Subject: Remote-controlled tracked sprayer for orchards

Hello,

Our growers spray orchards with a hand gun, standing in the mist. We want a remote-controlled crawler robot that carries the liquid and sprays while the operator stands well clear. We expect to sell 200 a year.

It must carry 200 litres (200 kg) of pesticide mix and weigh no more than 500 kg empty. It has to fit within 1.6 m length, 1.25 m width and 0.95 m height, nozzles included in any position. It needs 130 mm of clearance between the tracks and a mean ground pressure below 25 kPa when full. We stock rubber track 180 mm wide with 72 mm pitch, so please use it.

Full, it should travel at 0.9 m/s or more, turn on the spot and climb 25 degree ramps for up to a minute. It must hold itself there with the power off. We want at least 13 L/min at 80 bar, with a pressure side rated for 120 bar, and leaves wetted across at least 5 m. On-board power is 5 kW at 48 V, which our mechanics know. There is no charging in the orchards, and it must work four hours between visits to the yard.

The radio must reach 300 m, and a lost signal must stop travel and spray. A stop button must shut down everything that moves or sprays. Expect rain, mud, branches, pesticide and 40 °C. ISO 4254-6 applies; the tank must drain without wetting the operator's hand.

We are a sheet-metal and welding shop with some turning. Our press brake is 2 m wide, and two people assemble each machine under one hoist. Build cost should stay near $9,000, and tooling for the whole machine under $60,000.

Regards,
Product manager, orchard equipment

**Design reasoning**

**What 700 kg on a slope asks for**

I size everything at the brief's limit: 500 kg empty plus 200 kg of liquid, or 6,870 N. With rolling resistance taken as 8%, a 25 degree ramp needs 6,870 × (0.423 + 0.073) = 3,400 N. The track moves on a 103 mm pitch radius (9 teeth × 72 mm / 2π), so that is 175 N m at each sprocket. Holding still takes 150 N m.

Turning on the spot drags the tracks sideways. With 0.7 friction and 915 mm between the end road rollers, the resisting moment is 0.7 × 6,870 × 0.915 / 4 = 1,100 N m. Over a 920 mm gauge, with the same rolling resistance added, that is about 152 N m a side. Ground pressure is 6,870 / (2 × 0.915 × 0.18) = 20.9 kPa, so this roller spacing suits the stocked track.

**Where four hours of energy come from**

Batteries alone would be simplest. But 5 kW for four hours is 20 kWh, or 21 packs of 0.96 kWh and 9 kg each: 189 kg. A petrol generator weighs 34 kg. An engine driving tracks and pump mechanically would need clutches and would tie pump speed to travel speed.

I choose a 48 V generator with two 24 V, 40 Ah batteries in series as a buffer. With every motor at its peak the bus takes about 285 A. The generator gives 104 A and the batteries 181 A, against the 200 A they allow for 30 seconds.

**Throwing spray without a blower**

An air-blast fan moving 5 m³/s at 1 kPa needs 5 kW of air power, the whole supply. Pressure alone must carry the droplets. A three-plunger pump gives 25 L/min; at 80 bar that is 3.3 kW in the liquid, within a 4 kW motor. Six tips of 2.5 L/min take 15 L/min, and the rest stirs the tank.

Each tip sits on a short lance that turns on a sealed swivel and is set by hand. Motors on six swivels would add cost and wiring in the wettest place.

**Fitting 200 litres between the tracks**

A tank on top of the engine would put all the liquid above 0.65 m. Standing between the tracks, its centre lies near 0.47 m. The order is therefore engine in front, tank behind it, pump at the tail. A plain box in that space, 690 × 535 × 458 mm outside, holds less than 169 litres. Wings over the fenders bring it to 215 litres gross.

The tank is rotationally moulded HDPE, which resists the chemicals and needs only cast shells for tooling. It stands on a rubber pad between three lips, under two padded straps.

**Frame from tube and plate**

Two 50 × 50 × 3 mm cross beams join the track frames, and a ladder of 40 mm tube bolts beneath them. A quarter of the weight, 1,717 N, acts about 160 mm inboard of the track's middle: 275 N m. At the sleeve holes the section modulus is 5.8 cm³, so the stress is 47 MPa standing and 141 MPa with a threefold shock. S235 is enough against yield at 235 MPa; fatigue at the sleeves' welds is still to be worked out. Drive plates and idler forks are S355.

Bolts through box tube pass welded crush sleeves, so tightening does not collapse the walls.

**Track drive**

Each side has a 1.3 kW motor and a 30:1 right-angle gearbox, giving 110 N m continuously and 276 N m at peak. The gearbox is rated at 280 N m. At 98 rpm the robot runs at 1.06 m/s. A spring-applied 8 N m brake on the motor holds 8 × 30 = 240 N m.

A sprocket hung on the gearbox alone would sit 111 mm beyond its output. A bearing in an outboard housing cuts that overhang to about 52 mm. At peak torque the gearbox key bears 276 / 0.0125 = 22.1 kN over 92 × 3 mm, or 80 MPa. The hub has room only for 50 mm keys, and one would see 175 MPa, so it gets two.

**An idler that yields only to stones**

In reverse the top run pulls the idler with 276 / 0.103 × 1.71 = 4.6 kN. A soft spring would give way and let the teeth jump; a rigid screw would pass a trapped stone's load into the track. I cage a disc-spring stack at 330 N/mm × 14.5 mm = 4.8 kN. That is only 4% above the drive load, so each stack's preload has to be measured, its settling worked out and any shortfall shimmed; a stone gets 8 mm. A separate adjuster sets the track's sag.

Rollers are ductile iron, sand-cast around a core. At 2,800 a year this costs less material and turning than solid bar. Each runs on two sealed 6204 bearings. If the robot balances on one roller a side, each bearing carries 1.7 kN.

**Covers with little tooling**

Curved pressed covers would need large dies. Flat facets in 1.5 mm DC01 need only the laser and brake, and their bends, at most 1,075 mm long, fit the 2 m machine. The nose is welded from three folded pieces, and the tail from four, with its switch pocket. Drawing dies are kept for the two fuel tank halves, where leak-tight shape matters.

The roof rails top out at 833 mm, 3.5 mm above the fuel cap, so stiff branches ride over it.

**Petrol above a hot engine**

The room left for fuel is over the engine. An aluminium shield, shroud and roof lined with glass felt box in the heat, and about 31 mm of ventilated gap separates the hatch from the fuel tank's floor. The fuel tank's flange sits on a gasket above the deck, so spills run off outside.

**Cables and hoses**

The controllers sit in a gasketed cabinet in the nose, with their heat sink outside it. The cables to the tail run along the fenders, inside the covers. Pressure hoses are DN8 to the section valves and DN6 to the lances. The stop button feeds the main contactor's coil, brakes, valves and engine relays, so one press removes them all; the cooling fans bypass it.

**Assembly and service**

The welded frame gets its running gear first, then pump, tank, generator, batteries and cabinet, lowered by hoist. The cage follows with its valves and swivels already fitted. Tracks go on with the idlers drawn back. Covers, fuel tank, rails, lid and lances come last.

Two screws free the tail guard for access to filters and brake releases. Four screws and a fuel coupling free the fuel tank, and the hatch beneath opens over the spark plug.

**Check against the brief**

- Payload: met for volume, 215 litres gross; the tank's support under bumps is to be tested.
- Empty mass: estimated at about 435 kg, over my own 380 kg budget but under 500; to be weighed.
- Size: met, within 1,600 × 1,250 × 950 mm. Length is 1,420 mm and height 833 mm. Width is 1,107 mm over screw heads, and 1,228 mm with the corner lances level.
- Clearance: met, 150 mm under the pan screws against 130.
- Ground pressure: met, 20.9 kPa at the mass limit against 25.
- Stocked track: met, 40 links a side.
- Speed: met, 1.06 m/s against 0.9.
- Ramp, turning and holding: torque suffices (175, 152 and 150 N m against 276, 276 and 240); grip, stability and the motors' heating over a minute to be tested.
- Flow: met, 15 L/min at 80 bar by tip rating against 13.
- 120 bar: pump, regulator, filter, valves and hoses are rated for it; the fittings are to be pressure-tested.
- 5 m spray width: to be tested.
- Power: met, 48 V and 5 kW.
- Four hours: 14 litres at about 2.5 L/h gives 5.6 hours; to be tested. The liquid lasts only 200 / 15 = 13 minutes, so the buyer must say whether the tank can be refilled in the orchard.
- Radio: 500 m by rating against 300; range among wet leaves to be tested. Signal loss: provided for, to be tested.
- Stop button: missed as drawn. It cuts drives, spray and engine, but the guarded cooling fans run on for ten minutes, so their supply must pass through its contacts too. How warm the petrol gets above the hot engine once they stand still has to be tested, and may ask for a thicker lining.
- Weather and 40 °C: seals, controller cooling and fuel temperature to be tested.
- ISO 4254-6: the drain handle is 100 mm behind the spout; the model still lacks a clean-water tank for washing hands; full assessment to be done.
- Yearly 200, build cost, tooling and assembly hours for two people: not costed, and due before release. Folded covers, stock tube and cast tank shells serve them.

Some weak spots stay open. At the mass limit, slopes above about 13 degrees exceed the motors' continuous torque; whether they stand 175 N m for a minute must be worked out, or larger ones fitted. Level spraying takes about 110 A, so the batteries slowly discharge: 6 A × 4 h = 24 of their 40 Ah. Full flow and 120 bar together exceed the pump motor; at 120 bar it gives 18 L/min. If the three controller plugs on the board were alike, a swapped one could set a track moving when the pump is called for, so each must be coded to fit only its own socket there, which isn't in the model yet. At the other end the controllers' sockets are alike, so each drive must be tried with the tracks off the ground after wiring. There each lead has to be marked with its drive's name, and sealed in place once that drive has passed the trial.

The test of the petrol's temperature holds up the release.

design.py (build123d, millimetres) builds the pieces and their assembly, and ends with product, the parts list, where each made piece names the folder of its shop programs. Its other words: bodies: what moves as one, the first standing still; joins: how the copies of a body hold; joints: a tree, each at 0 in the pose drawn; stops: copies that meet at the end of a range; couples: gears, screws, belts and cables; followers: pushed along until they touch; rolls: how it runs on the floor; springs: their two ends; cables: drawn only; order: each copy with the way it comes from, and how far; show: about six seconds of the product at work; along: threaded on before the wire is fixed; carries: the load of its use; yearly: how many are made in a year; spec: the ratings, loads, sizes and flows of such a product; drives: what moves each axis; tools: tool points with their payload; tolerances: datums, sizes and fits that matter, by piece. Part 1 of 6:

FILE: design.py
"""Crawler spraying robot. x runs across, y forward, z up; the lances are at the tail."""
import math
from functools import cache

from build123d import *


SIDES = (-1, 1)  # left, right
UP, DOWN, FORE, AFT, LEFT, RIGHT = (0, 0, 1), (0, 0, -1), (0, 1, 0), (0, -1, 0), (-1, 0, 0), (1, 0, 0)
CLEAR = {3: 3.4, 4: 4.5, 5: 5.5, 6: 6.6, 8: 9, 10: 11, 12: 13.5}  # clearance holes, ISO 273
G14, G38, G34 = 13.16, 16.66, 26.44  # pipe threads G1/4, G3/8 and G3/4, ISO 228
PIPE_PITCH, G34_PITCH = 1.337, 1.814
RIVET_NUT = {4: (6, 15), 6: (9, 11), 8: (11, 14)}  # hole and length; thin walls take these in place of a thread, and the M4 has a closed end
SEALED_NUT_L = 19  # M6 with a closed end, in walls that hold liquid
COVER_HOLE = 7.5  # takes up the welded cage's tolerance
NUT_HOLE, CRUSH_D, CRUSH_HOLE = RIVET_NUT[6][0], 16, 16.1  # bolts cross box tubes in welded sleeves
PRESS = 0.02  # of the wheel bearings' outer rings

# Tracks
TRACK_X, TRACK_W, PITCH, LINKS = 460, 180, 72, 40
PATH_W, EDGE_IN, CORD, CARCASS, LUG_OUT = 124, 10, 14, 22, 46  # the rollers' path, and depths from it outward
HORN_X, HORN_W, HORN_H, POCKET_W, POCKET_L = 23, 16, 24, 26, 42
ROLLER_D, ROLLER_PITCH, ROLLER_MID = 130, 183, 40
ROLLER_Z = LUG_OUT + ROLLER_D / 2
ROLLER_Y = [ROLLER_MID + (2.5 - k) * ROLLER_PITCH for k in range(6)]
TEETH, SPROCKET_Y, SPROCKET_Z, SPROCKET_T, TOOTH_R = 9, -487, 240, 20, 107
ROOT_R = TEETH * PITCH / math.tau - CORD
CARRIER_Y, CARRIER_Z = -150, 264
IDLER_Y, IDLER_Z, IDLER_D, IDLER_T = 570, 230, 198, 20

# Rollers and axles; the bearings are 6204-2RS, 20 x 47 x 14, greased for life behind a contact seal on each side
AXLE_D, SEAT_D, BEARING_W, BEARING_OUT = 20, 47, 14, 52
BEARING_IN = BEARING_OUT - BEARING_W
RIM_IN, RIM_OUT, RIM_R, DISH_D, WAIST_D, BOSS_D, BOSS_IN, ROLLER_BORE = 40, 58, 5, 108, 46, 62, 33, 30
PLATE_GAP, PLATE_T, COLLAR_D, STUD_D, STUD_L, END_PLAY = 62, 6, 26, 12, 23, 0.3
AXLE_PLAY = 0.3  # lets an axle into its slots; its nuts draw the plates in
IDLER_HUB_D, IDLER_SHOULDER_D = 60, 66

# Tensioner: a stack of disc springs is caged between adjuster and rod at 4770 N, and the adjuster sets the track to 600 N by its sag. The peak torque in reverse puts 4590 N on the idler
# (276 N m / 103 mm x 1.71) and the brake 3990, so the drive never moves it and frees no track. Only a stone does: 8 mm of recoil, to 7160 N, free 14 mm.
# The track presses the fork onto two strips on the side plates, which keep it upright. With the rod they guide it over 154 mm, 48 short of the axle: it would lock only at a friction of 1.4.
SLIDE_Y, SLIDE_W, SLIDE_T, SLIDE_PLAY = (450, 522), 14, 4, 0.2
FORK_T, FORK_Y, FORK_BEND, FORK_NOSE = 10, 457, 15, 18
TUBE_D, TUBE_BORE, TUBE_Y0, TUBE_Y1 = 38, 32, 240, 423
NIPPLE_Y, NIPPLE_NUT_H, WIPER_T, WIPER_SKIRT = 411, 5.2, 3, 5
ROD_D, ROD_Y, ROD_SPIGOT, GUIDE_Y, GUIDE_W, GUIDE_DEEP, GUIDE_NUT_H = 31.5, 368, 24, 387, 10, 5, 6.8
RETRACT, TAKE_UP, RECOIL = 30, 10, 8  # back to change the track, forward as it wears, and against the spring alone
SPRING_D, SPRING_BORE, SPRING_L, SPRING_FREE, DISCS = 31.5, 16.3, 81, 95.5, 34
SHOULDER, SHOULDER_THREAD, SHOULDER_HEAD = (10, 50), (8, 13), (16, 7)  # diameters and lengths of the screw that cages the stack, ISO 7379
ROD_BORE, ROD_COUNTERBORE, STEM_TAP, STEM_DRILL = 10.2, 17, 16, (6.8, 20)
PLUG_L, PLUG_RIM, ADJUSTER_D, ADJUSTER_PITCH, ADJUSTER_L, SEAT_T, STEM_D, SOCKET = 12, 4, 16, 2, 64, 5, 16, (8, 8)
ADJUSTER_Y = ROD_Y - SPRING_L - SEAT_T - ADJUSTER_L

# Main frame
BEAM, BEAM_WALL, BEAM_Y = 50, 3, (375, -346)
BEAM_Z0, BEAM_Z1 = IDLER_Z - BEAM / 2, IDLER_Z + BEAM / 2
BEAM_X = TRACK_X + PLATE_GAP + AXLE_PLAY
PLATE_Z0, PLATE_Z1, PLATE_Y0, PLATE_Y1 = 94, 200, -445, 528
FORK_H = 2 * (IDLER_Z - PLATE_Z1 - SLIDE_T - SLIDE_PLAY)
TUBE, WALL = 30, 2.5  # square tube of uprights, cage and rails
HULL_X, FLOOR_Z, FENDER_T, FENDER_X, FENDER_Y0, FENDER_Y1, SKIRT_Z = 354, 427, 3, 546, -470, 764, 335
FENDER_Z = FLOOR_Z + FENDER_T
GUSSET_Y = (375, 15, -346)
DRIVE_T, TIE_Y, NOSE_TIE_Y, NOSE_TIE_W = 8, -561, 724, 60
DRIVE_X = HULL_X - DRIVE_T

# Lower frame
KEEL, KEEL_X, KEEL_Y0, KEEL_Y1 = 40, 300, -385, 690
KEEL_Z0 = BEAM_Z0 - KEEL
MOUNT_X, MOUNT_Y, MOUNT_H = 200, (300, 620), 50  # the generator's rubber mounts
RUNG_Y = (-175, 10, 205, *MOUNT_Y)
PAN_Z, PAN_SCREW_Y, TANK_FLOOR_T, PAD_T = 153.5, (-270, 120, 560), 2, 3
LIP_H, LIP_GAP = 60, 5  # round the tank's foot
EYE_Y, EYE_D, EYE_T, EYE_LAP = 765, 22, 8, 45  # tow eyes on the keels' front ends
EYE_X = KEEL_X - (KEEL + EYE_T) / 2

# Track drive
GEAR_W, GEAR_R, GEAR_SPIGOT, GEAR_PCD, GEAR_OFFSET, GEAR_TOP, RATIO = 116, 58, 80, 95, 40, 102, 30
GEAR_X = DRIVE_X - GEAR_W / 2
SPIGOT_R = (GEAR_SPIGOT - 0.01) / 2  # g6 on gearbox and bearing housing, in the drive plate's H7: their axes lie within 0.07 mm, which the bearing's play and the shaft's fit take up
MOTOR, MOTOR_L, MOTOR_BOLTS, MOTOR_SHAFT, BRAKE_D, BRAKE_L, BRAKE_PCD, BRAKE_SHAFT = 110, 160, 92, 19, 103, 43, 90, 14
SHAFT_D, SHAFT_COLLAR, SHAFT_FIT, KEY_W, KEY_H, KEY_DEEP = 25, 30, 0.01, 8, 7, 4  # the shaft is so much under in hub and gearbox, and over in its bearing
GEAR_KEY_L, HUB_KEY_L = 100, 50  # DIN 6885, one in the gearbox and two in the hub: 80 and 117 MPa on their flanks at the peak of 276 N m, 32 and 47 at the rated 110
QUILL_X0, QUILL_X1 = GEAR_X - GEAR_W / 2 - 3, DRIVE_X + 3
OUTBOARD_X, OUTBOARD_D, OUTBOARD_W, FLOAT = 400, 52, 15, 2  # bearing 6205-2RS; the gearbox locates the shaft, so the outer ring floats
HOUSING_D, HOUSING_FLANGE_T, HOUSING_END, HOUSING_BORE = 70, 12, 426, 46
HUB_X0, HUB_X1 = OUTBOARD_X + OUTBOARD_W, TRACK_X + SPROCKET_T / 2
HUB_NOSE, HUB_D, HUB_FLANGE, HUB_FLANGE_T, HUB_PCD, CAP_D, CAP_T = 40, 50, 90, 12, 70, 40, 5
HUB_KEY_X, HUB_NOSE_L, RING_SHOULDER = HUB_X0 + 2 + HUB_KEY_L / 2, 13, 33

# Body
T = 1.5  # covers
SIDE_X, DECK_X, SHOULDER_Z, DECK_Z = 550, 455, 689, 745
INNER_X, INNER_Z = SIDE_X - T, DECK_Z - T
SEAM_Y, SEAM = (670, 94, -410), 2
END_X, BROW_Z = 356, 659
TAIL = (46, 32, 222)  # from the seam: side strip, top strip, end face
NOSE = (14, 14, 118)
TAIL_Y, NOSE_Y = SEAM_Y[2] - TAIL[2], SEAM_Y[0] + NOSE[2]
SILL_H = 40
SILL_Z, CAGE_X, CAGE_Z = FENDER_Z + SILL_H / 2, INNER_X - TUBE / 2, INNER_Z - TUBE / 2
HOOP_Y, HOOP_R = (667, 85, -420), 125
CAGE_BOLT_Y = (560, 380, 20, -300)
HOOD_SCREW_Y, MID_SCREW_X, CORNER_SCREW_Z, CORNER_SCREW_IN = (157, 626), 215, 467, 40
BROW_SCREW_X, BROW_SCREW_Y = 296, 661
CHEVRON_Y, CHEVRON_PITCH, CHEVRON_H, CHEVRON_BACK, CHEVRON_W = 596, 52, 62, 33, 15
GRILLE_Y, GRILLE_Z, GRILLE_EYE, GRILLE_RINGS, GRILLE_W = 222, 576, 44, ((64, 34), (92, 42)), 15
GUARD_Y, GUARD_Z, SLOTS, SLOT_PITCH, SLOT_W, SLOT_L, SLOT_DOWN = -584, 222, 15, 40, 18, 132, 103
GUARD_SCREW_X, GUARD_SCREW_DOWN, KEEPER_X, KEEPER_DOWN, KEEPER_PITCH = 336, 168, 342, 68, 44
KEEPER_W, KEEPER_L, KEEPER_T, KEEPER_SPACER = 20, 62, 2, (4.3, 8, 2)  # with its two screws out, the guard slides down from under the keepers
CHEEK_T, CHEEK_SCREWS = 3, ((-596, 375), (-586, 335))
FRONT_GUARD_Y, FRONT_GUARD_SCREWS = 735, ((705, 380), (750, 380))
FRONT_SLOTS, OIL_WINDOW, NOSE_WINDOW = (4, 140), (110, 45, 150), (100, 28, 112)  # slots a side and their middle; widths, and from and to along the sheet
RAIL_X, RAIL_TOP, RAIL_MID, RAIL_L, RAIL_DROOP, RAIL_END_L, RAIL_CAP_T, RAIL_CAP_IN = 345, 833, 56, 996, 30, 60, 2, 1
POST_Y, POST_PAD, SPIGOT_D, SPIGOT_L, POST_SCREW_Z = (348, HOOP_Y[2]), 2, 24.4, 50, 772
GASKET_T = 2.5  # rubber, squeezed to 2
FAN, FAN_T, FAN_BOLTS, FAN_WIRE, BRACKET_T, BOW_T = 200, 25, 170, 1.6, 4, 3
NOSE_SCREW_IN, NOSE_SCREW_Z = 155, (CORNER_SCREW_Z, 585)

# Lances
LANCE_X, LANCE_Z, LANCE_LEAN = (190, 368), 685, (0, 18, 15)
LANCE_SWING = ((-55, 55), (-20, 41), (-38, 145))  # inward and outward, to the window's edge or the rail
CORNER_X, CORNER_Z, CORNER_DROOP, CORNER_BEND_Z = 494, 612, 20, 583
BAR_Y = HOOP_Y[2] - TUBE / 2 - BRACKET_T
REACH, BANJO, BANJO_L, JOURNAL_D, SPINDLE_HEX, SPINDLE_D, SPINDLE_BACK, SPINDLE_BORE = 67, 36, 28, 16, 22, 20, 22, 8
RING_Z, RING_GROOVE_D, RING_GROOVE_W = (REACH - 9, REACH + 9), 12.8, 2.8  # O-rings 12.5 x 2
CONE_D, CONE_SLOPE, ELBOW_IN = 10.4, math.tan(math.radians(30)), 9  # the hose's nipple seals in a 60 degree cone, ISO 8434-6
LANCE_L, LANCE_D, LANCE_HEX, LANCE_BORE, LANCE_THREAD, LANCE_STUD = 94, 16, 19, 6, 10, 10.5
TIP_L, TIP_D, TIP_FLANGE, CAP_THREAD, CAP_THREAD_L = 6, 7, (10.6, 2), 12, 9  # the tip is turned until its slit lies across the row, and the cap nut clamps it
SEAL_RING, TIP_RING = (10.2, 14, 1), (6.2, 10, 1)  # copper, DIN 7603
WINDOW_W, WINDOW_Y, MID_WINDOW_W, MID_WINDOW_Y = 126, (-490, -538), 112, (-450, -508)
CORNER_WINDOW = (23, 141, 574, 665)  # along the facet from the side, and heights
POCKET_DEEP, START_X = 26, 38
MANIFOLD_X, MANIFOLD_Z, MANIFOLD, OUTLET_PITCH, MANIFOLD_SCREWS = 120, 505, (110, 30, 40), 30, 60
ELBOW_DIP, VALVE_ELBOW_DIP = (28, 10, 2), (0, 55)  # each hose's elbow is turned toward where the hose comes from, and points so far down

# Tanks
TANK_X, WING_X, TANK_Y0, TANK_Y1, WING_Y0, WING_Y1 = 345, 513, -315, 220, -380, 64
TANK_Z0 = BEAM_Z0 + TANK_FLOOR_T + PAD_T
WING_Z0, WING_Z1, STEP_Z, TANK_R, TANK_WALL = 462, 705, 668, 15, 5
LID_Y, LID_R, NECK_R, NECK_Z, MOUTH_R, LID_SCREW_R, LID_Z, LID_HINGE = -155, 229, 195, 733, 160, 175, 757, (222, 5)
LID_SEAT_Z = NECK_Z + 2  # on its gasket
LID_SCREW_COUNT, LID_FOOT_T, LIMITER_FLANGE = 12, 5, (14, 1)
FOAM_FREE, FOAM_FITTED, NECK_PLAY, STRAP_PLAY = 10, 7, 12, 2  # foam under the lid's ring and the straps takes up the moulding's scatter
RIB_R, RIB_DEEP, FRONT_RIB_Z, REAR_RIB_Z, TOP_RIB_Y = 30, 10, (305, 540), 335, (-235, -80)
BRACE_Z = 405  # a padded tube between the fenders takes the front wall's bulge, and the heat shield stands 36 mm off that wall
OUTLET, OUTLET_D, PORT_X, PORT_Z, PORT_D = (-120, -250), 34, (-36, -190), 420, 22
SUMP_X, SUMP_W, SUMP_DEEP = 168, 88, 8  # a trough across the floor's rear, with the outlet in it
SUMP_Z = TANK_Z0 - SUMP_DEEP
# The drain valve, ISO 4254-6, is turned from under the tail guard, with the hand 100 mm behind its spout; it empties the full tank in 8 minutes
DRAIN_X, DRAIN_Z, DRAIN_BORE, DRAIN_HOSE, DRAIN_SPOUT, DRAIN_HANDLE, DRAIN_EARS = 40, 188, 19, 27, (45, 36), 145, (24, 28)  # the spout and the handle from the rear cross beam
JET_UP, FLOAT_UP, SUCTION_BORE, SUCTION_HOSE = 10, 20, 25, 33  # over the tank's floor: the switch trips with 7 litres left, while the jet is still covered
STRAP_X, STRAP_W, STRAP_FOOT = 445, 30, 32
FUEL_Y, FUEL_Z, FUEL_L, FUEL_W, FUEL_RIM, FUEL_T = 317, 748.5, 520, 320, 24, 1
FUEL_CROWN, FUEL_RISE, FUEL_CORNER, FILLER_D = 1150, 60, 36, 50
FUEL_BANDS = (((0, 0), 460, 170, 40, 1.5), ((0, 0), 430, 130, 30, 3), ((180, 26), 18, 56, 8, 4.5))  # middle, length, width, corner radius and rise of each pressed step
BAND_R = 5  # at the top and the root of each step, whose wall then stands 58 degrees off the pull
FUEL_DEEP, FUEL_FALL, FUEL_FLAT = 58, 8.5, 44  # the floor is a cone down to the outlet in its middle: on a side slope of 14 degrees under 1 of 14 litres stays behind
WELL_D, WELL_Z = 88, FUEL_RISE - 1  # the flat floor of the dish round the filler
# The flange lies on a gasket, so spilt petrol runs off outside over the deck. With four screws out and its hose uncoupled, the tank lifts off the engine's hatch.
FUEL_SCREW_IN, FUEL_SPACER, FUEL_FOAM, FUEL_PLAY, LUG_W, LUG_T = 17, (6.4, 12, FUEL_Z - FUEL_T - DECK_Z), 4, 6, 30, 6
FUEL_FLANGE = (FUEL_L + 2 * FUEL_RIM, FUEL_W + 2 * FUEL_RIM)
FUEL_SCREW_PITCH = [size - 2 * FUEL_SCREW_IN for size in FUEL_FLANGE]

# Pump, power and control
TRAY_T, TRAY_X, TRAY_SCREW_X = 4, 212, 195
PUMP_Y, PUMP_Z, PUMP_BOLTS, PUMP_SHAFT, PUMP_FEET = -417, 335, 110, 24, ((45, -71), (45, 71), (145, -71), (145, 71))
HEAD_Y, HEAD_W, SUCTION_X, SENSOR_X = -93, 56, OUTLET[0], -150  # the head faces the tail guard
GAUGE_X, SETTING_X, REGULATOR_X = -3 * SLOT_PITCH, 0, -SLOT_PITCH  # the gauge's dial and the regulator's setting screw each stand close behind one of its slots, half way up
STRAINER_AT, STRAINER_PITCH, STRAINER_EARS, STRAINER_H = (126, -521), 30, 57, 50
FILTER_GUARD_L, FILTER_GUARD_SLANT = 32, 30
CRANK_Y, CRANK_Z, COWL_D, OIL_Z = 480, 390, 240, 330
EXHAUST_X, EXHAUST_Z, EXHAUST_END, PIPE_D, ARRESTER_D = 245, 300, 690, 28, 44
SHIELD_Y, SHIELD_Z, SHIELD_SCREWS = 256, (290, 656), ((276, 360), (276, 400))
# Shield, shroud and roof box in cylinder, muffler and alternator. Both grille fans blow in, over the batteries and through the gap between that roof and the fuel tank;
# the engine's own fan draws their air through the shroud's arch, and drives it out under the shroud's front lip and through the belly pan.
# Roof, hatch, front and rear are lined with foil-faced glass felt (3 W/m2K), and the fans run on for ten minutes after a stop: with 150 C in the box the roof passes 65 W, and the petrol gains under 5 K.
SHROUD_X, SHROUD_Y, SHROUD_LIP, SHROUD_PLAY, SHROUD_LEAD = -125, 655, 380, 10, (633, 470)
SHROUD_REAR_SCREWS, SHROUD_SIDE_SCREWS = ((-145, 520), (-145, 630)), ((450, 400), (600, 400))
ROOF_Z, ROOF_LIP, LINING_T, LINING_H = SHIELD_Z[1], 15, 10, 205
HATCH_AT, HATCH, HATCH_LAP, HATCH_SCREW_PITCH = (-10, 370), (190, 170, 30), 17, (198, 178)  # over spark plug and rocker cover, and under the fuel tank's opening
TAP_X, TAP_Z, TAP_DROP, TAP_EARS = -200, 727, 55, 20
BATTERY, BATTERY_X, BATTERY_Y, BATTERY_TRAY_T, CLAMP_X = (100, 270, 220), 461, 485, 2, 480
PAD_FITTED = PAD_T - 0.5  # clamp and tray squeeze the battery's pads
BATTERY_LIFT = BATTERY_TRAY_T + PAD_FITTED
CABINET, CABINET_T, CABINET_Y, CABINET_BOLT_X = (660, 80, 222), 3, 692, 110
WALL_Y = CABINET_Y + CABINET_T
ENTRY_Y, ENTRY_Z, AERIAL_X = 739, (454, 490, 528, 626), -108
ISOLATOR_X, ISOLATOR_Y, ISOLATOR_D, ISOLATOR_L, ISOLATOR_STUDS = 83, 728, 44, 43, ((-11, 9), (11, 9))
# Each motor has three single cores and a Hall lead, two by two in a gland with a four-hole insert: 25.6 mm across for the pump, 18.3 for a track
GLAND, TRACK_GLAND, PUMP_GLAND = (20, 24, 22, 15, 4), (32, 36, 35, 21, 6), (40, 46, 40, 28, 7)  # thread, flats, height, bore, and the nut's height
TRACK_ENTRIES, PUMP_ENTRY = ((734, 580), (734, 514)), (729, 576)  # y and z: left and right, and on the right
TRACK_CORE, PUMP_CORE, HALL_LEAD = 7, 10, 5  # 10 and 25 mm2
DOOR_SCREW_X, DOOR_SCREW_Z, DOOR_PLAY, DOOR_GAP, DOOR_FOAM = 110, (472, 589), 0.3, 4, 6
# A cover closes the sink's nine channels, and a fan of its own drives 12 L/s of the left grille's air along them (7 m/s, 125 Pa, 8 W/K).
# With the cabinet's shell (2.5 W/K) the controllers' 200 W leave at a rise of 19 K: 70 C at their bases on a day of 40 C.
CONTROLLER_X, CONTROLLER_Z, SINK, SINK_BASE, FINS, FIN_T = (-200, -25, 190), 588, (620, 96, 30), 6, 10, 2.5
SINK_FAN, SINK_FAN_T, SINK_FAN_BOLTS, SINK_FAN_X, SINK_SCREW_X = 92, 38, 82.5, -260, (-50, 120, 295)
BOARD, BOARD_HOLES, BOARD_Z, STANDOFF = (130, 90, 1.6), (120, 80), 490, 8
PLUGS = {"J1": (56, -25), "J2": (56, 10), "J3": (32, 36), "J4": (-57, 20), "J5": (8, 38), "J6": (-12, 38), "J7": (-32, 38), "J8": (36, -38), "J9": (15, -38), "J10": (-25, -38), "J12": (-5, -38)}  # on the board
UNITS = {  # size, and places on the cabinet's back wall
    "Motor controller": ((140, 85, 34), [(x, CONTROLLER_Z) for x in CONTROLLER_X]),
    "Fuse": ((90, 70, 30), [(246, 480)]),
    "Auxiliary fuse": ((44, 20, 24), [(138, 527)]),
    "Precharge fuse": ((44, 20, 24), [(236, 529)]),
    "Contactor": ((66, 60, 40), [(128, 480)]),
    "Radio receiver": ((44, 30, 16), [(-145, 500)]),
    "Return bar": ((100, 20, 34), [(-235, 454)]),
}
JUNCTION, JUNCTION_AT = (70, 50, 32), (-140, 600)
STUDS = {"Motor controller": [(27 * k, -29) for k in range(-2, 3)], "Fuse": [(30, 0), (-30, -22), (-30, 0), (-30, 22)],
         "Contactor": [(-16, 0), (16, 0)], "Return bar": [(24 * k - 36, 0) for k in range(4)]}
EAR = 8  # from a unit's end to its screw


# ---------------------------------------------------------------- sketch and feature helpers

def facing(point, way, x_dir=None):
    """A place at point, with its z along way."""
    return Plane(origin=point, z_dir=way, x_dir=x_dir).location


def outline(points, plane=Plane.XY):
    """A face through (u, v) or (u, v, corner radius)."""
    if sum(a[0] * b[1] - a[1] * b[0] for a, b in zip(points, points[1:] + points[:1])) < 0:
        points = points[::-1]
    with BuildSketch(plane) as sketch:
        Polygon(*[p[:2] for p in points], align=None)
        for u, v, *r in points:
            if r and r[0]:
                fillet(sketch.vertices().sort_by_distance((u, v, 0))[0], r[0])
    return sketch.sketch


def panel(u0, u1, v0, v1, r=0, plane=Plane.XY):
    return outline([(u0, v0, r), (u1, v0, r), (u1, v1, r), (u0, v1, r)], plane)


def arc_slots(count, r, span, width):
    """A ring of curved slots about the origin."""
    with BuildSketch() as slots:
        for k in range(count):
            SlotArc(CenterArc((0, 0), r, 360 * (k + 0.5) / count - span / 2, span), width)
    return slots.sketch


def block(x0, x1, y0, y1, z0, z1, r=0, mode=Mode.ADD):
    extrude(panel(x0, x1, y0, y1, r, Plane.XY.offset(z0)), z1 - z0, mode=mode)


def boss(points, way, d, length, mode=Mode.ADD):
    with Locations(*[facing(p, way) for p in points]):
        Cylinder(d / 2, length, align=(Align.CENTER, Align.CENTER, Align.MIN), mode=mode)


def drill(points, way, d, depth):
    boss(points, way, d, depth, Mode.SUBTRACT)


def hexagon(flats, z0, z1, mode=Mode.ADD):
    with BuildSketch(Plane.XY.offset(z0)) as sketch:
        RegularPolygon(flats / 2, 6, major_radius=False)
    extrude(sketch.sketch, z1 - z0, mode=mode)


def turned(profile, mode=Mode.ADD):
    """Revolves (radius, z) about z."""
    revolve(outline(profile, Plane.XZ), Axis.Z, mode=mode)


def circle_of(d, count, z=0, start=0):
    turns = [math.radians(start + 360 * k / count) for k in range(count)]
    return [(d / 2 * math.cos(a), d / 2 * math.sin(a), z) for a in turns]


def corners(w, h, z=0):
    return [(i * w / 2, j * h / 2, z) for i in SIDES for j in SIDES]


def box_section(w, h, wall, plane=Plane.YZ):
    with BuildSketch(plane) as sketch:
        RectangleRounded(w, h, 1.5 * wall)
        RectangleRounded(w - 2 * wall, h - 2 * wall, 0.5 * wall, mode=Mode.SUBTRACT)
    return sketch.sketch


def strip(line, t, plane, r=None):
    """The section of a bent sheet: one face follows line, and the metal lies to its left."""
    r, near, far = r or t, [], []
    for k, p in enumerate(line):
        ways = [(Vector(b) - Vector(a)).normalized() for a, b in zip(line, line[1:])][max(k - 1, 0):k + 1]
        a, b = ways[0], ways[-1]
        mitre = Vector(-a.Y - b.Y, a.X + b.X) * (t / (1 + a.dot(b)))
        radii = (0, 0) if len(ways) == 1 else (r + t, r) if a.cross(b).Z > 0 else (r, r + t)
        near.append((*p, radii[0]))
        far.append((p[0] + mitre.X, p[1] + mitre.Y, radii[1]))
    return outline(near + far[::-1], plane)


def facet_plane(points):
    a, b, c = map(Vector, points[:3])
    return Plane(origin=a, x_dir=b - a, z_dir=(b - a).cross(c - b))


def folded(facets, folds, t, reliefs=()):
    """A sheet from its inside facets (anticlockwise from outside), bent with radius t between the pairs in folds."""
    planes, faces = [facet_plane(f) for f in facets], [Face(Wire.make_polygon(f)) for f in facets]
    shared = {(i, j): [Vector(p) for p in facets[i] if p in facets[j]] for i in range(len(facets)) for j in range(len(facets)) if i != j}
    setback = {pair: t * math.tan(math.radians(planes[pair[0]].z_dir.get_angle(planes[pair[1]].z_dir)) / 2) for pair in shared}
    for (i, j), edge in shared.items():
        if len(edge) == 2:
            back = setback[i, j] if (i, j) in folds or (j, i) in folds else 0.15
            band = Plane(origin=(edge[0] + edge[1]) / 2, x_dir=edge[1] - edge[0], z_dir=planes[i].z_dir)
            faces[i] = faces[i].cut(band * Face.make_rect((edge[1] - edge[0]).length + 8 * t, 2 * back)).face()
    for i, facet in enumerate(facets):
        for p in set(reliefs) & set(facet):
            faces[i] = faces[i].cut(Face(Wire.make_circle(2.5 * t, Plane(origin=p, z_dir=planes[i].z_dir)))).face()
    solids = [Solid.extrude(f, p.z_dir * t) for f, p in zip(faces, planes)]
    for i, j in folds:
        (a, b), n, m = shared[i, j], planes[i].z_dir, planes[j].z_dir
        along = n.cross(m).normalized()
        centre = a - (n + m) * (t / (1 + n.dot(m)))
        spans = [sorted((Vector(v) - centre).dot(along) for v in faces[k].vertices() if abs((Vector(v) - centre).cross(along).length - t) < 1e-4) for k in (i, j)]
        s0, s1 = max(s[0] for s in spans), min(s[-1] for s in spans)
        cut = Face(Wire.make_polygon([centre + along * s + n * r for s, r in ((s0, t), (s1, t), (s1, 2 * t), (s0, 2 * t))]))
        solids.append(Solid.revolve(cut, n.get_angle(m), Axis(centre, along)))
    return solids[0].fuse(*solids[1:], tol=1e-4).clean()


def pierce(face):
    extrude(face, 6, both=True, mode=Mode.SUBTRACT)


def mirrored(part):
    with BuildPart() as other:
        add(part.mirror(Plane.YZ))
    return other.part


# ---------------------------------------------------------------- track and running gear

def track_line(depth):
    """The loop at a depth outside the running face: (centre, radius, first angle, last angle) on each wheel, in y and z."""
    wheels = [(Vector(SPROCKET_Y, SPROCKET_Z), ROOT_R), (Vector(ROLLER_Y[-1], ROLLER_Z), ROLLER_D / 2), (Vector(ROLLER_Y[0], ROLLER_Z), ROLLER_D / 2), (Vector(IDLER_Y, IDLER_Z), IDLER_D / 2)]
    leave = [math.atan2((b - a).Y, (b - a).X) - math.acos((r - s) / (b - a).length) for (a, r), (b, s) in zip(wheels, wheels[1:] + wheels[:1])]
    return [(c, r + depth, leave[k - 1], leave[k - 1] + (leave[k] - leave[k - 1]) % math.tau) for k, (c, r) in enumerate(wheels)]


def on_wheel(centre, r, angle):
    return centre + Vector(math.cos(angle), math.sin(angle)) * r


def track_face(depth):
    arcs = track_line(depth)
    with BuildSketch(Plane.YZ) as sketch:
        with BuildLine():
            for (c, r, a, b), (d, s, e, _) in zip(arcs, arcs[1:] + arcs[:1]):
                ThreePointArc(on_wheel(c, r, a), on_wheel(c, r, (a + b) / 2), on_wheel(c, r, b))
                Line(on_wheel(c, r, b), on_wheel(d, s, e))
        make_face()
    return sketch.sketch


def link_place(link):
    """The running face so many links on from the top of the sprocket: z outward, x across."""
    arcs = track_line(CORD)
    runs = [(r * (b - a), (on_wheel(d, s, e) - on_wheel(c, r, b)).length) for (c, r, a, b), (d, s, e, _) in zip(arcs, arcs[1:] + arcs[:1])]
    left = link % LINKS / LINKS * sum(map(sum, runs))
    for (c, r, a, b), (arc, straight) in zip(arcs, runs):
        if left <= arc + straight:
            angle = min(a + left / r, b)
            p = on_wheel(c, r - CORD, angle) + Vector(-math.sin(angle), math.cos(angle)) * max(left - arc, 0)
            return facing((0, p.X, p.Y), (0, math.cos(angle), math.sin(angle)), RIGHT)
        left -= arc + straight


def make_lug(side):
    edge = TRACK_W / 2 - 1
    with BuildPart() as lug:
        loft([outline([(side * x, y) for x, y in ((edge - shoulder, -14 - w), (66, -14 - w), (15, 24 - w), (15, 16 + w), (70, -14 + w), (edge - shoulder, -14 + w))], Plane.XY.offset(z))
              for z, w, shoulder in ((CARCASS - 8, 22, 0), (LUG_OUT, 11, 7))], ruled=True)
    return lug.part


def make_horn():
    with BuildPart() as horn:
        extrude(outline([(-18, 4), (18, 4), (7, -HORN_H), (-7, -HORN_H)], Plane.YZ), HORN_W / 2, both=True)
    return horn.part


def make_track():
    lugs, horn = {s: make_lug(s) for s in SIDES}, make_horn()
    with BuildPart() as track:
        extrude(track_face(CARCASS) - track_face(EDGE_IN), TRACK_W / 2, both=True)
        extrude(track_face(EDGE_IN) - track_face(0), PATH_W / 2, both=True)
        with Locations(*[link_place(k) * Pos(0, 0, CARCASS / 2) for k in range(LINKS)]):
            Box(POCKET_W, POCKET_L, CARCASS + 12, mode=Mode.SUBTRACT)  # the sprocket's teeth enter between the steel bars
        tread = [link_place(k + 0.25 * s) * lugs[s] for k in range(LINKS) for s in SIDES]
        add([lug.split(Plane.XY) if lug.bounding_box().min.Z < -0.01 else lug for lug in tread]  # the floor flattens the lugs that roll onto it
            + [link_place(k + 0.5) * Pos(s * HORN_X) * horn for k in range(LINKS) for s in SIDES])
    return track.part


def both_ends(half):
    return half + [(r, -z, *k) for r, z, *k in half[::-1]]


BEARING_SEAT = [(SEAT_D / 2 + 0.5, BEARING_OUT), ((SEAT_D - PRESS) / 2, BEARING_OUT - 0.5), ((SEAT_D - PRESS) / 2, BEARING_IN), (20, BEARING_IN), (20, BEARING_IN - 1), (ROLLER_BORE / 2, BEARING_IN - 1)]
ROLLER_WAIST = [(WAIST_D / 2, 18, 8), (BOSS_D / 2, BOSS_IN, 8)]
ROLLER_DISH = [(DISH_D / 2 + 2, RIM_OUT), (DISH_D / 2 - 4, BEARING_OUT)]


def make_roller():
    with BuildPart() as roller:
        turned(both_ends([*ROLLER_WAIST, (ROLLER_D / 2, RIM_IN), (ROLLER_D / 2, RIM_OUT, RIM_R), *ROLLER_DISH, *BEARING_SEAT]))
    return roller.part


def stud_end(z):
    return [(STUD_D / 2, z), (STUD_D / 2, z + STUD_L - 1), (STUD_D / 2 - 1, z + STUD_L)]


AXLE_LONG = [(AXLE_D / 2, -BEARING_OUT), (AXLE_D / 2, PLATE_GAP - 1), (AXLE_D / 2 - 1, PLATE_GAP), *stud_end(PLATE_GAP)]
AXLE_SHORT = [(COLLAR_D / 2, BEARING_OUT), (COLLAR_D / 2, PLATE_GAP), *stud_end(PLATE_GAP)]


def make_axle():
    with BuildPart() as axle:
        turned([(0, -PLATE_GAP - STUD_L), *[(r, -z) for r, z in AXLE_SHORT[::-1]], *AXLE_LONG, (0, PLATE_GAP + STUD_L)])
    return axle.part


def make_ring(bore, d, length):
    with BuildPart() as ring:
        turned([(bore / 2, 0), (d / 2, 0), (d / 2, length), (bore / 2, length)])
    return ring.part


SPACER = (AXLE_D + 0.2, COLLAR_D, PLATE_GAP - BEARING_OUT - END_PLAY)


def make_axle_spacer():
    return make_ring(*SPACER)


SLEEVE = (AXLE_D + 1, 25, 2 * BEARING_IN)


def make_distance_sleeve():
    return make_ring(*SLEEVE)


def make_idler_disc():
    with BuildPart() as disc:
        with BuildSketch(Plane.XY.offset(-IDLER_T / 2)):
            Circle(IDLER_D / 2)
            Circle(IDLER_HUB_D / 2 + 0.15, mode=Mode.SUBTRACT)
            add(arc_slots(5, 65, 26, 34), mode=Mode.SUBTRACT)
        extrude(amount=IDLER_T)
    return disc.part


IDLER_HUB = [(IDLER_HUB_D / 2, -BEARING_OUT), (IDLER_HUB_D / 2, -IDLER_T / 2 - 6), (IDLER_SHOULDER_D / 2, -IDLER_T / 2 - 6), (IDLER_SHOULDER_D / 2, -IDLER_T / 2), (IDLER_HUB_D / 2, -IDLER_T / 2), (IDLER_HUB_D / 2, BEARING_OUT)]


def make_idler_hub():
    with BuildPart() as hub:
        turned([*IDLER_HUB, *BEARING_SEAT, *[(r, -z) for r, z in BEARING_SEAT[::-1]]])
    return hub.part


def make_fork():
    reach, half = IDLER_Y - FORK_Y, PLATE_GAP + AXLE_PLAY + FORK_T
    with BuildPart() as fork:
        extrude(strip([(-half, reach + FORK_NOSE), (-half, 0), (half, 0), (half, reach + FORK_NOSE)], FORK_T, Plane.XY, FORK_BEND), FORK_H / 2, both=True)
        with BuildSketch(Plane.YZ):
            with Locations((reach + FORK_NOSE, 0)):
                SlotCenterToCenter(2 * FORK_NOSE, STUD_D + 0.4)
        extrude(amount=half, both=True, mode=Mode.SUBTRACT)
        drill([(0, 0, 0)], FORE, ROD_SPIGOT + 0.3, FORK_T)
    return fork.part


ROD_L = FORK_Y - ROD_Y
ROD_END, ROD_WEB = ROD_L + FORK_T - 2, SHOULDER[1] - RECOIL
ROD_PROFILE = [(ROD_D / 2 - 1, 0), (ROD_D / 2, 1), (ROD_D / 2, ROD_L), (ROD_SPIGOT / 2, ROD_L), (ROD_SPIGOT / 2, ROD_END)]
ROD_INSIDE = [(ROD_COUNTERBORE / 2 + 0.5, ROD_END), (ROD_COUNTERBORE / 2, ROD_END - 0.5), (ROD_COUNTERBORE / 2, ROD_WEB), (ROD_BORE / 2, ROD_WEB)]
GUIDE_SLOT = (GUIDE_Y - ROD_Y - TAKE_UP + (GUIDE_W - 8) / 2, GUIDE_Y - ROD_Y + RETRACT - (GUIDE_W - 8) / 2)


def make_fork_rod():
    with BuildPart() as rod:
        turned([(ROD_BORE / 2, 0), *ROD_PROFILE, *ROD_INSIDE])
        with BuildSketch(Plane.YZ.offset(ROD_D / 2 - GUIDE_DEEP)):  # on the underside; the guide screw only ends the travel
            with Locations((0, sum(GUIDE_SLOT) / 2)):
                SlotCenterToCenter(GUIDE_SLOT[1] - GUIDE_SLOT[0], GUIDE_W, rotation=90)
        extrude(amount=GUIDE_DEEP, mode=Mode.SUBTRACT)
    return rod.part


def make_rod_plug():  # keeps mud from the recoil screw's head
    r = ROD_COUNTERBORE / 2 + 0.2
    with BuildPart() as plug:
        turned([(0, 2), (r + 2, 2), (r + 2, 0), (r, 0), (r, -7), (r - 1, -8), (r - 2, -8), (r - 2, 0), (0, 0)])
    return plug.part


def make_tension_tube():
    with BuildPart() as tube:
        add(make_ring(TUBE_BORE, TUBE_D, TUBE_Y1 - TUBE_Y0))
        drill([(0, -TUBE_D / 2, GUIDE_Y - TUBE_Y0)], FORE, CLEAR[8], TUBE_D)  # through both walls, so that one tube serves either side
        drill([(0, 0, NIPPLE_Y - TUBE_Y0)], LEFT, CLEAR[6], TUBE_D)
    return tube.part


def make_slide_strip():
    with BuildPart() as slide:
        block(-SLIDE_W / 2, SLIDE_W / 2, *SLIDE_Y, 0, SLIDE_T, 3)
    return slide.part


def make_wiper():  # its skirt is stretched onto the tube
    lip, skirt, rim = ROD_D / 2 - 0.1, TUBE_D / 2 - 0.5, TUBE_D / 2 + 2
    with BuildPart() as wiper:
        turned([(skirt, -WIPER_SKIRT), (rim, -WIPER_SKIRT), (rim, 1), (lip, WIPER_T), (lip, WIPER_T - 1), (TUBE_BORE / 2 + 1, 0), (skirt, 0)])
    return wiper.part


PLUG_PROFILE = [(TUBE_D / 2, -PLUG_RIM), (TUBE_D / 2, 0), (TUBE_BORE / 2 - 0.15, 0), (TUBE_BORE / 2 - 0.15, PLUG_L - 1), (TUBE_BORE / 2 - 1.15, PLUG_L)]


def make_tube_plug():
    with BuildPart() as plug:
        turned([(ADJUSTER_D / 2, -PLUG_RIM), *PLUG_PROFILE, (ADJUSTER_D / 2, PLUG_L)])
    return plug.part


SEAT_Z = ADJUSTER_L + SEAT_T
ADJUSTER_END = SEAT_Z + SPRING_L - RECOIL  # the stem guides the discs, and meets the rod before they are flat
ADJUSTER_THREAD = [(ADJUSTER_D / 2 - 1.5, 0), (ADJUSTER_D / 2, 1.5), (ADJUSTER_D / 2, ADJUSTER_L), (SPRING_D / 2, ADJUSTER_L)]
ADJUSTER_STEM = [(SPRING_D / 2, SEAT_Z), (STEM_D / 2, SEAT_Z), (STEM_D / 2, ADJUSTER_END - 0.5), (STEM_D / 2 - 0.5, ADJUSTER_END)]
ADJUSTER_RELIEF = (ADJUSTER_L - 4, ADJUSTER_L, 13)


def make_adjuster():
    (flats, deep), (z0, z1, d) = SOCKET, ADJUSTER_RELIEF
    with BuildPart() as screw:
        turned([(0, 0), *ADJUSTER_THREAD, *ADJUSTER_STEM, (0, ADJUSTER_END)])
        turned([(d / 2, z0), (ADJUSTER_D, z0), (ADJUSTER_D, z1), (d / 2, z1)], Mode.SUBTRACT)
        hexagon(flats, 0, deep, Mode.SUBTRACT)
        drill([(0, 0, 0)], UP, flats, deep + 3)
        drill([(0, 0, ADJUSTER_END)], DOWN, SHOULDER_THREAD[0], STEM_TAP)
        drill([(0, 0, ADJUSTER_END)], DOWN, *STEM_DRILL)
    return screw.part


def make_recoil_spring():
    return make_ring(SPRING_BORE, SPRING_D, SPRING_L)


def make_recoil_screw():
    """From the end of its shoulder."""
    (d, length), (m, deep), (head, high) = SHOULDER, SHOULDER_THREAD, SHOULDER_HEAD
    with BuildPart() as screw:
        turned([(0, -deep), (m / 2, -deep), (m / 2, 0), (d / 2, 0), (d / 2, length), (head / 2, length), (head / 2, length + high), (0, length + high)])
        hexagon(5, length + high - 4, length + high, Mode.SUBTRACT)
    return screw.part


def make_sprocket():
    with BuildPart() as sprocket:
        with BuildSketch() as plate:
            Circle(ROOT_R)
            with PolarLocations(0, TEETH):
                add(outline([(ROOT_R - 6, -16), (TOOTH_R, -7, 5), (TOOTH_R, 7, 5), (ROOT_R - 6, 16)]))
            fillet([v for v in plate.vertices() if abs(Vector(v).length - ROOT_R) < 0.01 and abs(v.Y) > 1], 5)
            Circle(HUB_D / 2, mode=Mode.SUBTRACT)
        extrude(amount=SPROCKET_T)
        drill(circle_of(HUB_PCD, 6), UP, CLEAR[8], SPROCKET_T)
    return sprocket.part


HUB_L = HUB_X1 - HUB_X0
HUB_FACE = HUB_L - SPROCKET_T
HUB_BACK = [(RING_SHOULDER / 2, 0), (RING_SHOULDER / 2, 1), (HUB_NOSE / 2 - 1, 1), (HUB_NOSE / 2, 3), (HUB_NOSE / 2, HUB_NOSE_L), (HUB_D / 2, HUB_NOSE_L),
            (HUB_D / 2, HUB_FACE - HUB_FLANGE_T), (HUB_FLANGE / 2, HUB_FACE - HUB_FLANGE_T)]
HUB_FRONT = [(HUB_FLANGE / 2, HUB_FACE), (HUB_D / 2 - 0.03, HUB_FACE), (HUB_D / 2 - 0.03, HUB_L - 1), (HUB_D / 2 - 1.03, HUB_L)]
KEY_TOP = SHAFT_D / 2 - KEY_DEEP + KEY_H + 0.3


def make_sprocket_hub():
    with BuildPart() as hub:
        turned([(SHAFT_D / 2, 0), *HUB_BACK, *HUB_FRONT, (SHAFT_D / 2, HUB_L)])
        block(-KEY_TOP, KEY_TOP, -KEY_W / 2, KEY_W / 2, 0, HUB_L, mode=Mode.SUBTRACT)
        drill(circle_of(HUB_PCD, 6, HUB_FACE), DOWN, 8, HUB_FLANGE_T)
    return hub.part


SHAFT_X0 = QUILL_X0 + 1
SHAFT_L, SHAFT_TAP = HUB_X1 - 1 - SHAFT_X0, 20
SLIP_R, SEAT_R = (SHAFT_D - SHAFT_FIT) / 2, (SHAFT_D + SHAFT_FIT) / 2
SHAFT_INNER = [(SLIP_R - 1, 0), (SLIP_R, 1), (SLIP_R, QUILL_X1 - SHAFT_X0)]
SHAFT_OUTER = [(SEAT_R, OUTBOARD_X - SHAFT_X0), (SEAT_R, HUB_X0 - 1 - SHAFT_X0), (SLIP_R, HUB_X0 - SHAFT_X0), (SLIP_R, SHAFT_L - 1), (SLIP_R - 1, SHAFT_L)]
KEYWAYS = {1: [(GEAR_X - SHAFT_X0, GEAR_KEY_L), (HUB_KEY_X - SHAFT_X0, HUB_KEY_L)], -1: [(HUB_KEY_X - SHAFT_X0, HUB_KEY_L)]}  # middle and length, on each side of the shaft


def make_sprocket_shaft():
    with BuildPart() as shaft:
        turned([(0, 0), *SHAFT_INNER, (SHAFT_COLLAR / 2, QUILL_X1 - SHAFT_X0), (SHAFT_COLLAR / 2, OUTBOARD_X - SHAFT_X0), *SHAFT_OUTER, (0, SHAFT_L)])
        for side, keyways in KEYWAYS.items():
            with BuildSketch(Plane.YZ.offset(side * (SHAFT_D / 2 - KEY_DEEP))):
                for middle, length in keyways:
                    with Locations((0, middle)):
                        SlotOverall(length, KEY_W, rotation=90)
            extrude(amount=side * KEY_DEEP, mode=Mode.SUBTRACT)
        for z, way in ((0, UP), (SHAFT_L, DOWN)):
            drill([(0, 0, z)], way, 10, SHAFT_TAP)
            drill([(0, 0, z)], way, 8.5, SHAFT_TAP + 5)
    return shaft.part


def make_key(length):
    with BuildPart() as key:
        with BuildSketch(Plane.YZ):
            SlotOverall(length, KEY_W, rotation=90)
        extrude(amount=KEY_H)
    return key.part


def make_shaft_cap():
    return make_ring(CLEAR[10], CAP_D, CAP_T)


HOUSING_L = HOUSING_END - HULL_X
HOUSING_BACK = [(SPIGOT_R - 0.5, -4), (SPIGOT_R, -3.5), (SPIGOT_R, 0), (GEAR_R, 0)]
HOUSING_FRONT = [(GEAR_R, HOUSING_FLANGE_T), (HOUSING_D / 2, HOUSING_FLANGE_T, 3), (HOUSING_D / 2, HOUSING_L - 1), (HOUSING_D / 2 - 1, HOUSING_L)]
HOUSING_SEAT = [(OUTBOARD_D / 2 + 0.8, HOUSING_L), (OUTBOARD_D / 2, HOUSING_L - 0.8), (OUTBOARD_D / 2, OUTBOARD_X - FLOAT - HULL_X), (HOUSING_BORE / 2, OUTBOARD_X - FLOAT - HULL_X), (HOUSING_BORE / 2, -4)]


def make_bearing_housing():
    with BuildPart() as housing:
        turned([*HOUSING_BACK, *HOUSING_FRONT, *HOUSING_SEAT])
        drill(circle_of(GEAR_PCD, 4, 0, 45), UP, CLEAR[8], HOUSING_FLANGE_T)
    return housing.part


# ---------------------------------------------------------------- main frame

def make_tube(length, w=TUBE, h=TUBE, wall=WALL, through=(), top=(), under=(), outer=()):
    """Box tube along x about its middle. Holes are (x, diameter): upright through both walls, in the top or the bottom wall, in the wall at +y."""
    with BuildPart() as tube:
        extrude(box_section(w, h, wall), length / 2, both=True)
        for holes, y, z, way, depth in ((through, 0, h / 2, DOWN, h), (top, 0, h / 2, DOWN, wall), (under, 0, -h / 2, UP, wall), (outer, w / 2, 0, AFT, wall)):
            for x, d in holes:
                drill([(x, y, z)], way, d, depth)
    return tube.part


def pair(x, d):
    return [(-x, d), (x, d)]

def make_front_beam():
    with BuildPart() as beam:
        add(make_tube(2 * BEAM_X, BEAM, BEAM, BEAM_WALL, through=pair(KEEL_X, CRUSH_HOLE)))
        drill([(s * TRACK_X, GUIDE_Y - BEAM_Y[0], -BEAM / 2) for s in SIDES], UP, CLEAR[8], BEAM_WALL + 2)
        drill([(s * TRACK_X, -BEAM / 2, 0) for s in SIDES], FORE, TUBE_D + 0.1, BEAM)
    return beam.part


def make_rear_beam():
    with BuildPart() as beam:
        add(make_tube(2 * BEAM_X, BEAM, BEAM, BEAM_WALL, through=pair(KEEL_X, CRUSH_HOLE), top=pair(TRAY_SCREW_X, NUT_HOLE) + [(x, CRUSH_HOLE) for x, _ in PUMP_FEET[::2]]))
        drill([(DRAIN_X + s * DRAIN_EARS[0], -BEAM / 2, DRAIN_Z + DRAIN_EARS[1] - IDLER_Z) for s in SIDES], FORE, NUT_HOLE, BEAM_WALL)
    return beam.part


def make_long_sleeve():
    return make_ring(CLEAR[10], CRUSH_D, BEAM)


def make_short_sleeve():
    return make_ring(CLEAR[10], CRUSH_D, KEEL)


def make_side_plate(tab_z):
    """Carries the rollers' axles in slots; its tabs rise to tab_z at the cross beams."""
    front, rear = [[(y + BEAM / 2, PLATE_Z1), (y + BEAM / 2, tab_z), (y - BEAM / 2, tab_z), (y - BEAM / 2, PLATE_Z1)] for y in BEAM_Y]
    peak = [(CARRIER_Y + 48, PLATE_Z1), (CARRIER_Y + 17, CARRIER_Z + 10, 6), (CARRIER_Y - 17, CARRIER_Z + 10, 6), (CARRIER_Y - 48, PLATE_Z1)]
    with BuildPart() as plate:
        extrude(outline([(PLATE_Y0, PLATE_Z0, 14), (PLATE_Y1, PLATE_Z0, 14), (PLATE_Y1, PLATE_Z1, PLATE_Y1 - SLIDE_Y[1]), *front, *peak, *rear, (PLATE_Y0 + 36, PLATE_Z1, 10), (PLATE_Y0, 155, 30)], Plane.YZ), PLATE_T / 2, both=True)
        with BuildSketch(Plane.YZ):
            with Locations(*[(y, ROLLER_Z - 20) for y in ROLLER_Y], (CARRIER_Y, CARRIER_Z + 20)):
                SlotCenterToCenter(39.6, STUD_D + 0.4, rotation=90)
        extrude(amount=PLATE_T, both=True, mode=Mode.SUBTRACT)
    return plate.part


def make_outer_plate():
    return make_side_plate(BEAM_Z1)


def make_inner_plate():
    return make_side_plate(BEAM_Z0)


def make_upright():
    return make_tube(FLOOR_Z - BEAM_Z1)


def make_tail_tie():
    return make_tube(2 * DRIVE_X, top=pair(TRAY_SCREW_X, NUT_HOLE))


def make_filter_guard():
    """Hangs under the tail tie and takes a stump before the suction filter does; its slanted end rides over."""
    with BuildPart() as guard:
        extrude(box_section(TUBE, TUBE, WALL), FILTER_GUARD_L + TUBE)
        mitre_off(FILTER_GUARD_L, FILTER_GUARD_SLANT, -1)
    return guard.part


def make_nose_tie():
    return make_tube(2 * HULL_X, NOSE_TIE_W, KEEL, through=pair(CABINET_BOLT_X, CRUSH_HOLE))


def guard_y(z, inside=0):
    """Where the tail guard's outer face, or a face so far inside it, lies at a height."""
    slope = (GUARD_Y - TAIL_Y) / (FLOOR_Z - GUARD_Z)
    return TAIL_Y + slope * (FLOOR_Z - z) + inside * math.hypot(1, slope)


def make_drive_plate():
    """About the sprocket's axis: x forward, y up."""
    front, top = BEAM_Y[1] - BEAM / 2, FLOOR_Z - 6
    edge = [(front, BEAM_Z0), (front, top), (guard_y(top, 9), top, 8), (guard_y(GUARD_Z, 6), GUARD_Z, 5), (SPROCKET_Y - 25, SPROCKET_Z - GEAR_R, 50), (SPROCKET_Y + 30, SPROCKET_Z - GEAR_R, 50)]
    with BuildPart() as plate:
        extrude(outline([(y - SPROCKET_Y, z - SPROCKET_Z, *r) for y, z, *r in edge]), DRIVE_T)
        drill([(0, 0, 0)], UP, GEAR_SPIGOT, DRIVE_T)
        drill(circle_of(GEAR_PCD, 4, 0, 45), UP, CLEAR[8], DRIVE_T)
        drill([(y - SPROCKET_Y, z - SPROCKET_Z, 0) for y, z in CHEEK_SCREWS], UP, 6, DRIVE_T)
    return plate.part


STRAP_SCREW_Y = (WING_Y0 - STRAP_PLAY - T - STRAP_FOOT + 12, WING_Y1 + STRAP_PLAY + T + STRAP_FOOT - 12)
CLAMP_SCREW_Y = [BATTERY_Y + s * (BATTERY[1] / 2 + T + STRAP_FOOT - 12) for s in SIDES]


def make_fender(shroud_holes=()):
    with BuildPart() as fender:
        extrude(strip([(HULL_X + FENDER_T, SKIRT_Z), (HULL_X + FENDER_T, FLOOR_Z), (FENDER_X, FLOOR_Z)], FENDER_T, Plane.XZ.offset(-FENDER_Y1)), FENDER_Y1 - FENDER_Y0)
        extrude(outline([(0, FENDER_Y0), (FENDER_X - 22, FENDER_Y0), (FENDER_X, FENDER_Y0 + 20), (FENDER_X, HOOP_Y[0] + TUBE / 2), (HULL_X + 30, FENDER_Y1), (0, FENDER_Y1)]), DECK_Z, mode=Mode.INTERSECT)
        drill([(CAGE_X, y, FLOOR_Z) for y in CAGE_BOLT_Y], UP, CLEAR[10], FENDER_T)
        drill([(STRAP_X, y, FLOOR_Z) for y in STRAP_SCREW_Y] + [(CLAMP_X, y, FLOOR_Z) for y in CLAMP_SCREW_Y], UP, NUT_HOLE, FENDER_T)
        drill([(HULL_X, y, z) for y, z in FRONT_GUARD_SCREWS + SHIELD_SCREWS], RIGHT, NUT_HOLE, FENDER_T)
        for y, z in shroud_holes:
            drill([(HULL_X, y, z)], RIGHT, COVER_HOLE, FENDER_T)
    return fender.part


def make_right_fender():
    return make_fender(SHROUD_SIDE_SCREWS)


def make_left_fender():
    return mirrored(make_fender())


def make_gusset():
    with BuildPart() as gusset:
        extrude(outline([(0, -6), (6, 0), (140, 0), (140, -10), (0, -36)], Plane.XZ), PLATE_T / 2, both=True)
    return gusset.part


KEEL_MID = (KEEL_Y0 + KEEL_Y1) / 2


def make_keel():
    return make_tube(KEEL_Y1 - KEEL_Y0, KEEL, KEEL, through=[(y - KEEL_MID, CRUSH_HOLE) for y in BEAM_Y], under=[(y - KEEL_MID, NUT_HOLE) for y in PAN_SCREW_Y])


def make_rung():
    return make_tube(2 * KEEL_X - KEEL, KEEL, KEEL, through=pair(MOUNT_X, CRUSH_HOLE))


def make_tow_eye():
    with BuildPart() as eye:
        extrude(panel(KEEL_Y1 - EYE_LAP - EYE_Y, KEEL / 2, -KEEL / 2, KEEL / 2, 15, Plane.YZ), EYE_T / 2, both=True)
        drill([(-EYE_T / 2, 0, 0)], RIGHT, EYE_D, EYE_T)
    return eye.part


def sump_notch():
    block(-SUMP_X - 8, SUMP_X + 8, TANK_Y0 - 20, OUTLET[1] + SUMP_W / 2 + 8, 0, PAD_T, 15, Mode.SUBTRACT)


def make_tank_floor():  # its three lips and the rear cross beam stop the full tank from sliding
    x, y, t = TANK_X + LIP_GAP, TANK_Y1 + 3, TANK_FLOOR_T
    base = [(-x, TANK_Y0, t), (-x, y, t), (x, y, t), (x, TANK_Y0, t)]
    lips = [[b, a, (*a[:2], LIP_H), (*b[:2], LIP_H)] for a, b in zip(base, base[1:])]
    with BuildPart() as floor:
        add(folded([base, *lips], [(0, 1), (0, 2), (0, 3)], t, base[1:3]))
        sump_notch()
    return floor.part


def make_tank_side_pad():
    with BuildPart() as pad:
        block(TANK_R + 5, LIP_H, TANK_Y0 + TANK_R, TANK_Y1 - TANK_R, -PAD_T / 2, PAD_T / 2, 3)
    return pad.part


def make_tank_brace():
    return make_tube(2 * HULL_X)


def make_brace_pad():
    with BuildPart() as pad:
        block(TANK_R - TANK_X, TANK_X - TANK_R, 4 - TUBE / 2, TUBE / 2 - 4, 0, PAD_T, 3)
    return pad.part


def make_tank_pad():
    with BuildPart() as pad:
        block(-TANK_X, TANK_X, TANK_Y0, TANK_Y1, 0, PAD_T, 15)
        sump_notch()
    return pad.part


def make_belly_pan():
    half = KEEL_X + KEEL / 2
    with BuildPart() as pan:
        extrude(strip([(-half, KEEL_Z0), (-half, PAN_Z), (half, PAN_Z), (half, KEEL_Z0)], T, Plane.XZ.offset(-KEEL_Y1)), KEEL_Y1 - KEEL_Y0)
        drill([(s * KEEL_X, y, PAN_Z) for s in SIDES for y in PAN_SCREW_Y], UP, CLEAR[6], T)
        drill([(s * KEEL_X, y, PAN_Z) for s in SIDES for y in BEAM_Y], UP, 22, T)  # round the keel bolts; they drain the pan too
        drill([(-30, CRANK_Y, PAN_Z)], UP, 80, T)  # under the engine's oil drain
        with BuildSketch(Plane.XY.offset(PAN_Z)):  # nothing spilt stands in the pan under the engine
            with Locations((0, CRANK_Y)):
                with GridLocations(330, 1, 2, 1):
                    with GridLocations(35, 1, 5, 1):
                        SlotOverall(240, 20, rotation=90)
        extrude(amount=T, mode=Mode.SUBTRACT)
    return pan.part


FILTER_SCREWS = [(STRAINER_AT[0] + s * STRAINER_EARS, STRAINER_AT[1]) for s in SIDES]
TRAY_SCREWS = [(s * TRAY_SCREW_X, y) for s in SIDES for y in (BEAM_Y[1], TIE_Y)]


def make_pump_tray():
    with BuildPart() as tray:
        block(-TRAY_X, TRAY_X, TIE_Y - TUBE / 2, BEAM_Y[1] + 18, 0, TRAY_T, 10)
        drill([(x, y, 0) for x, y in TRAY_SCREWS], UP, CLEAR[6], TRAY_T)
        drill([(x, y, 0) for x, y in FILTER_SCREWS], UP, NUT_HOLE, TRAY_T)
        drill([(x, PUMP_Y + y, 0) for x, y in PUMP_FEET], UP, RIVET_NUT[8][0], TRAY_T)
        drill([(SUCTION_X, PUMP_Y + HEAD_Y, 0)], UP, 70, TRAY_T)
        block(-175, 0, PUMP_Y - 40, PUMP_Y + 46, 0, TRAY_T, 15, Mode.SUBTRACT)  # drips from the pump fall through
    return tray.part


# ---------------------------------------------------------------- cage

BAYS = [((a + b) / 2, a - b - TUBE) for a, b in zip(HOOP_Y, HOOP_Y[1:])]  # middle and length of the front and the middle bay


def make_hoop(top_holes=(), leg_holes=False, top_y=0):
    with BuildPart() as hoop:
        with BuildLine(Plane.XZ) as centre:
            FilletPolyline((-CAGE_X, FENDER_Z), (-CAGE_X, CAGE_Z), (CAGE_X, CAGE_Z), (CAGE_X, FENDER_Z), radius=HOOP_R)
        sweep(box_section(TUBE, TUBE, WALL, Plane(origin=(-CAGE_X, 0, FENDER_Z))), centre.line)
        for x in top_holes:
            drill([(x, top_y, INNER_Z)], DOWN, NUT_HOLE, WALL)
        for s in SIDES if leg_holes else ():
            drill([(s * INNER_X, -4, CORNER_SCREW_Z)], (-s, 0, 0), NUT_HOLE, WALL)
    return hoop.part


def make_front_hoop():
    with BuildPart() as hoop:
        add(make_hoop((-BROW_SCREW_X, BROW_SCREW_X), top_y=BROW_SCREW_Y - HOOP_Y[0]))
        drill([(TAP_X + s * TAP_EARS, TUBE / 2, TAP_Z) for s in SIDES], AFT, RIVET_NUT[4][0], WALL)
    return hoop.part


def make_middle_hoop():
    return make_hoop((-MID_SCREW_X, MID_SCREW_X))


def make_rear_hoop():
    return make_hoop((0,), True)


def make_front_sill():
    mid, length = BAYS[0]
    return make_tube(length, TUBE, SILL_H, through=[(y - mid, CRUSH_HOLE) for y in CAGE_BOLT_Y[:2]], outer=[(y - mid, NUT_HOLE) for y in HOOD_SCREW_Y])


def make_middle_sill():
    mid, length = BAYS[1]
    return make_tube(length, TUBE, SILL_H, through=[(y - mid, CRUSH_HOLE) for y in CAGE_BOLT_Y[2:]])


def make_front_roof_tube():
    mid, length = BAYS[0]
    return make_tube(length, top=[(y - mid, NUT_HOLE) for y in HOOD_SCREW_Y])


FUEL_SCREWS = [(x, FUEL_Y + y) for x, y, _ in corners(*FUEL_SCREW_PITCH)]
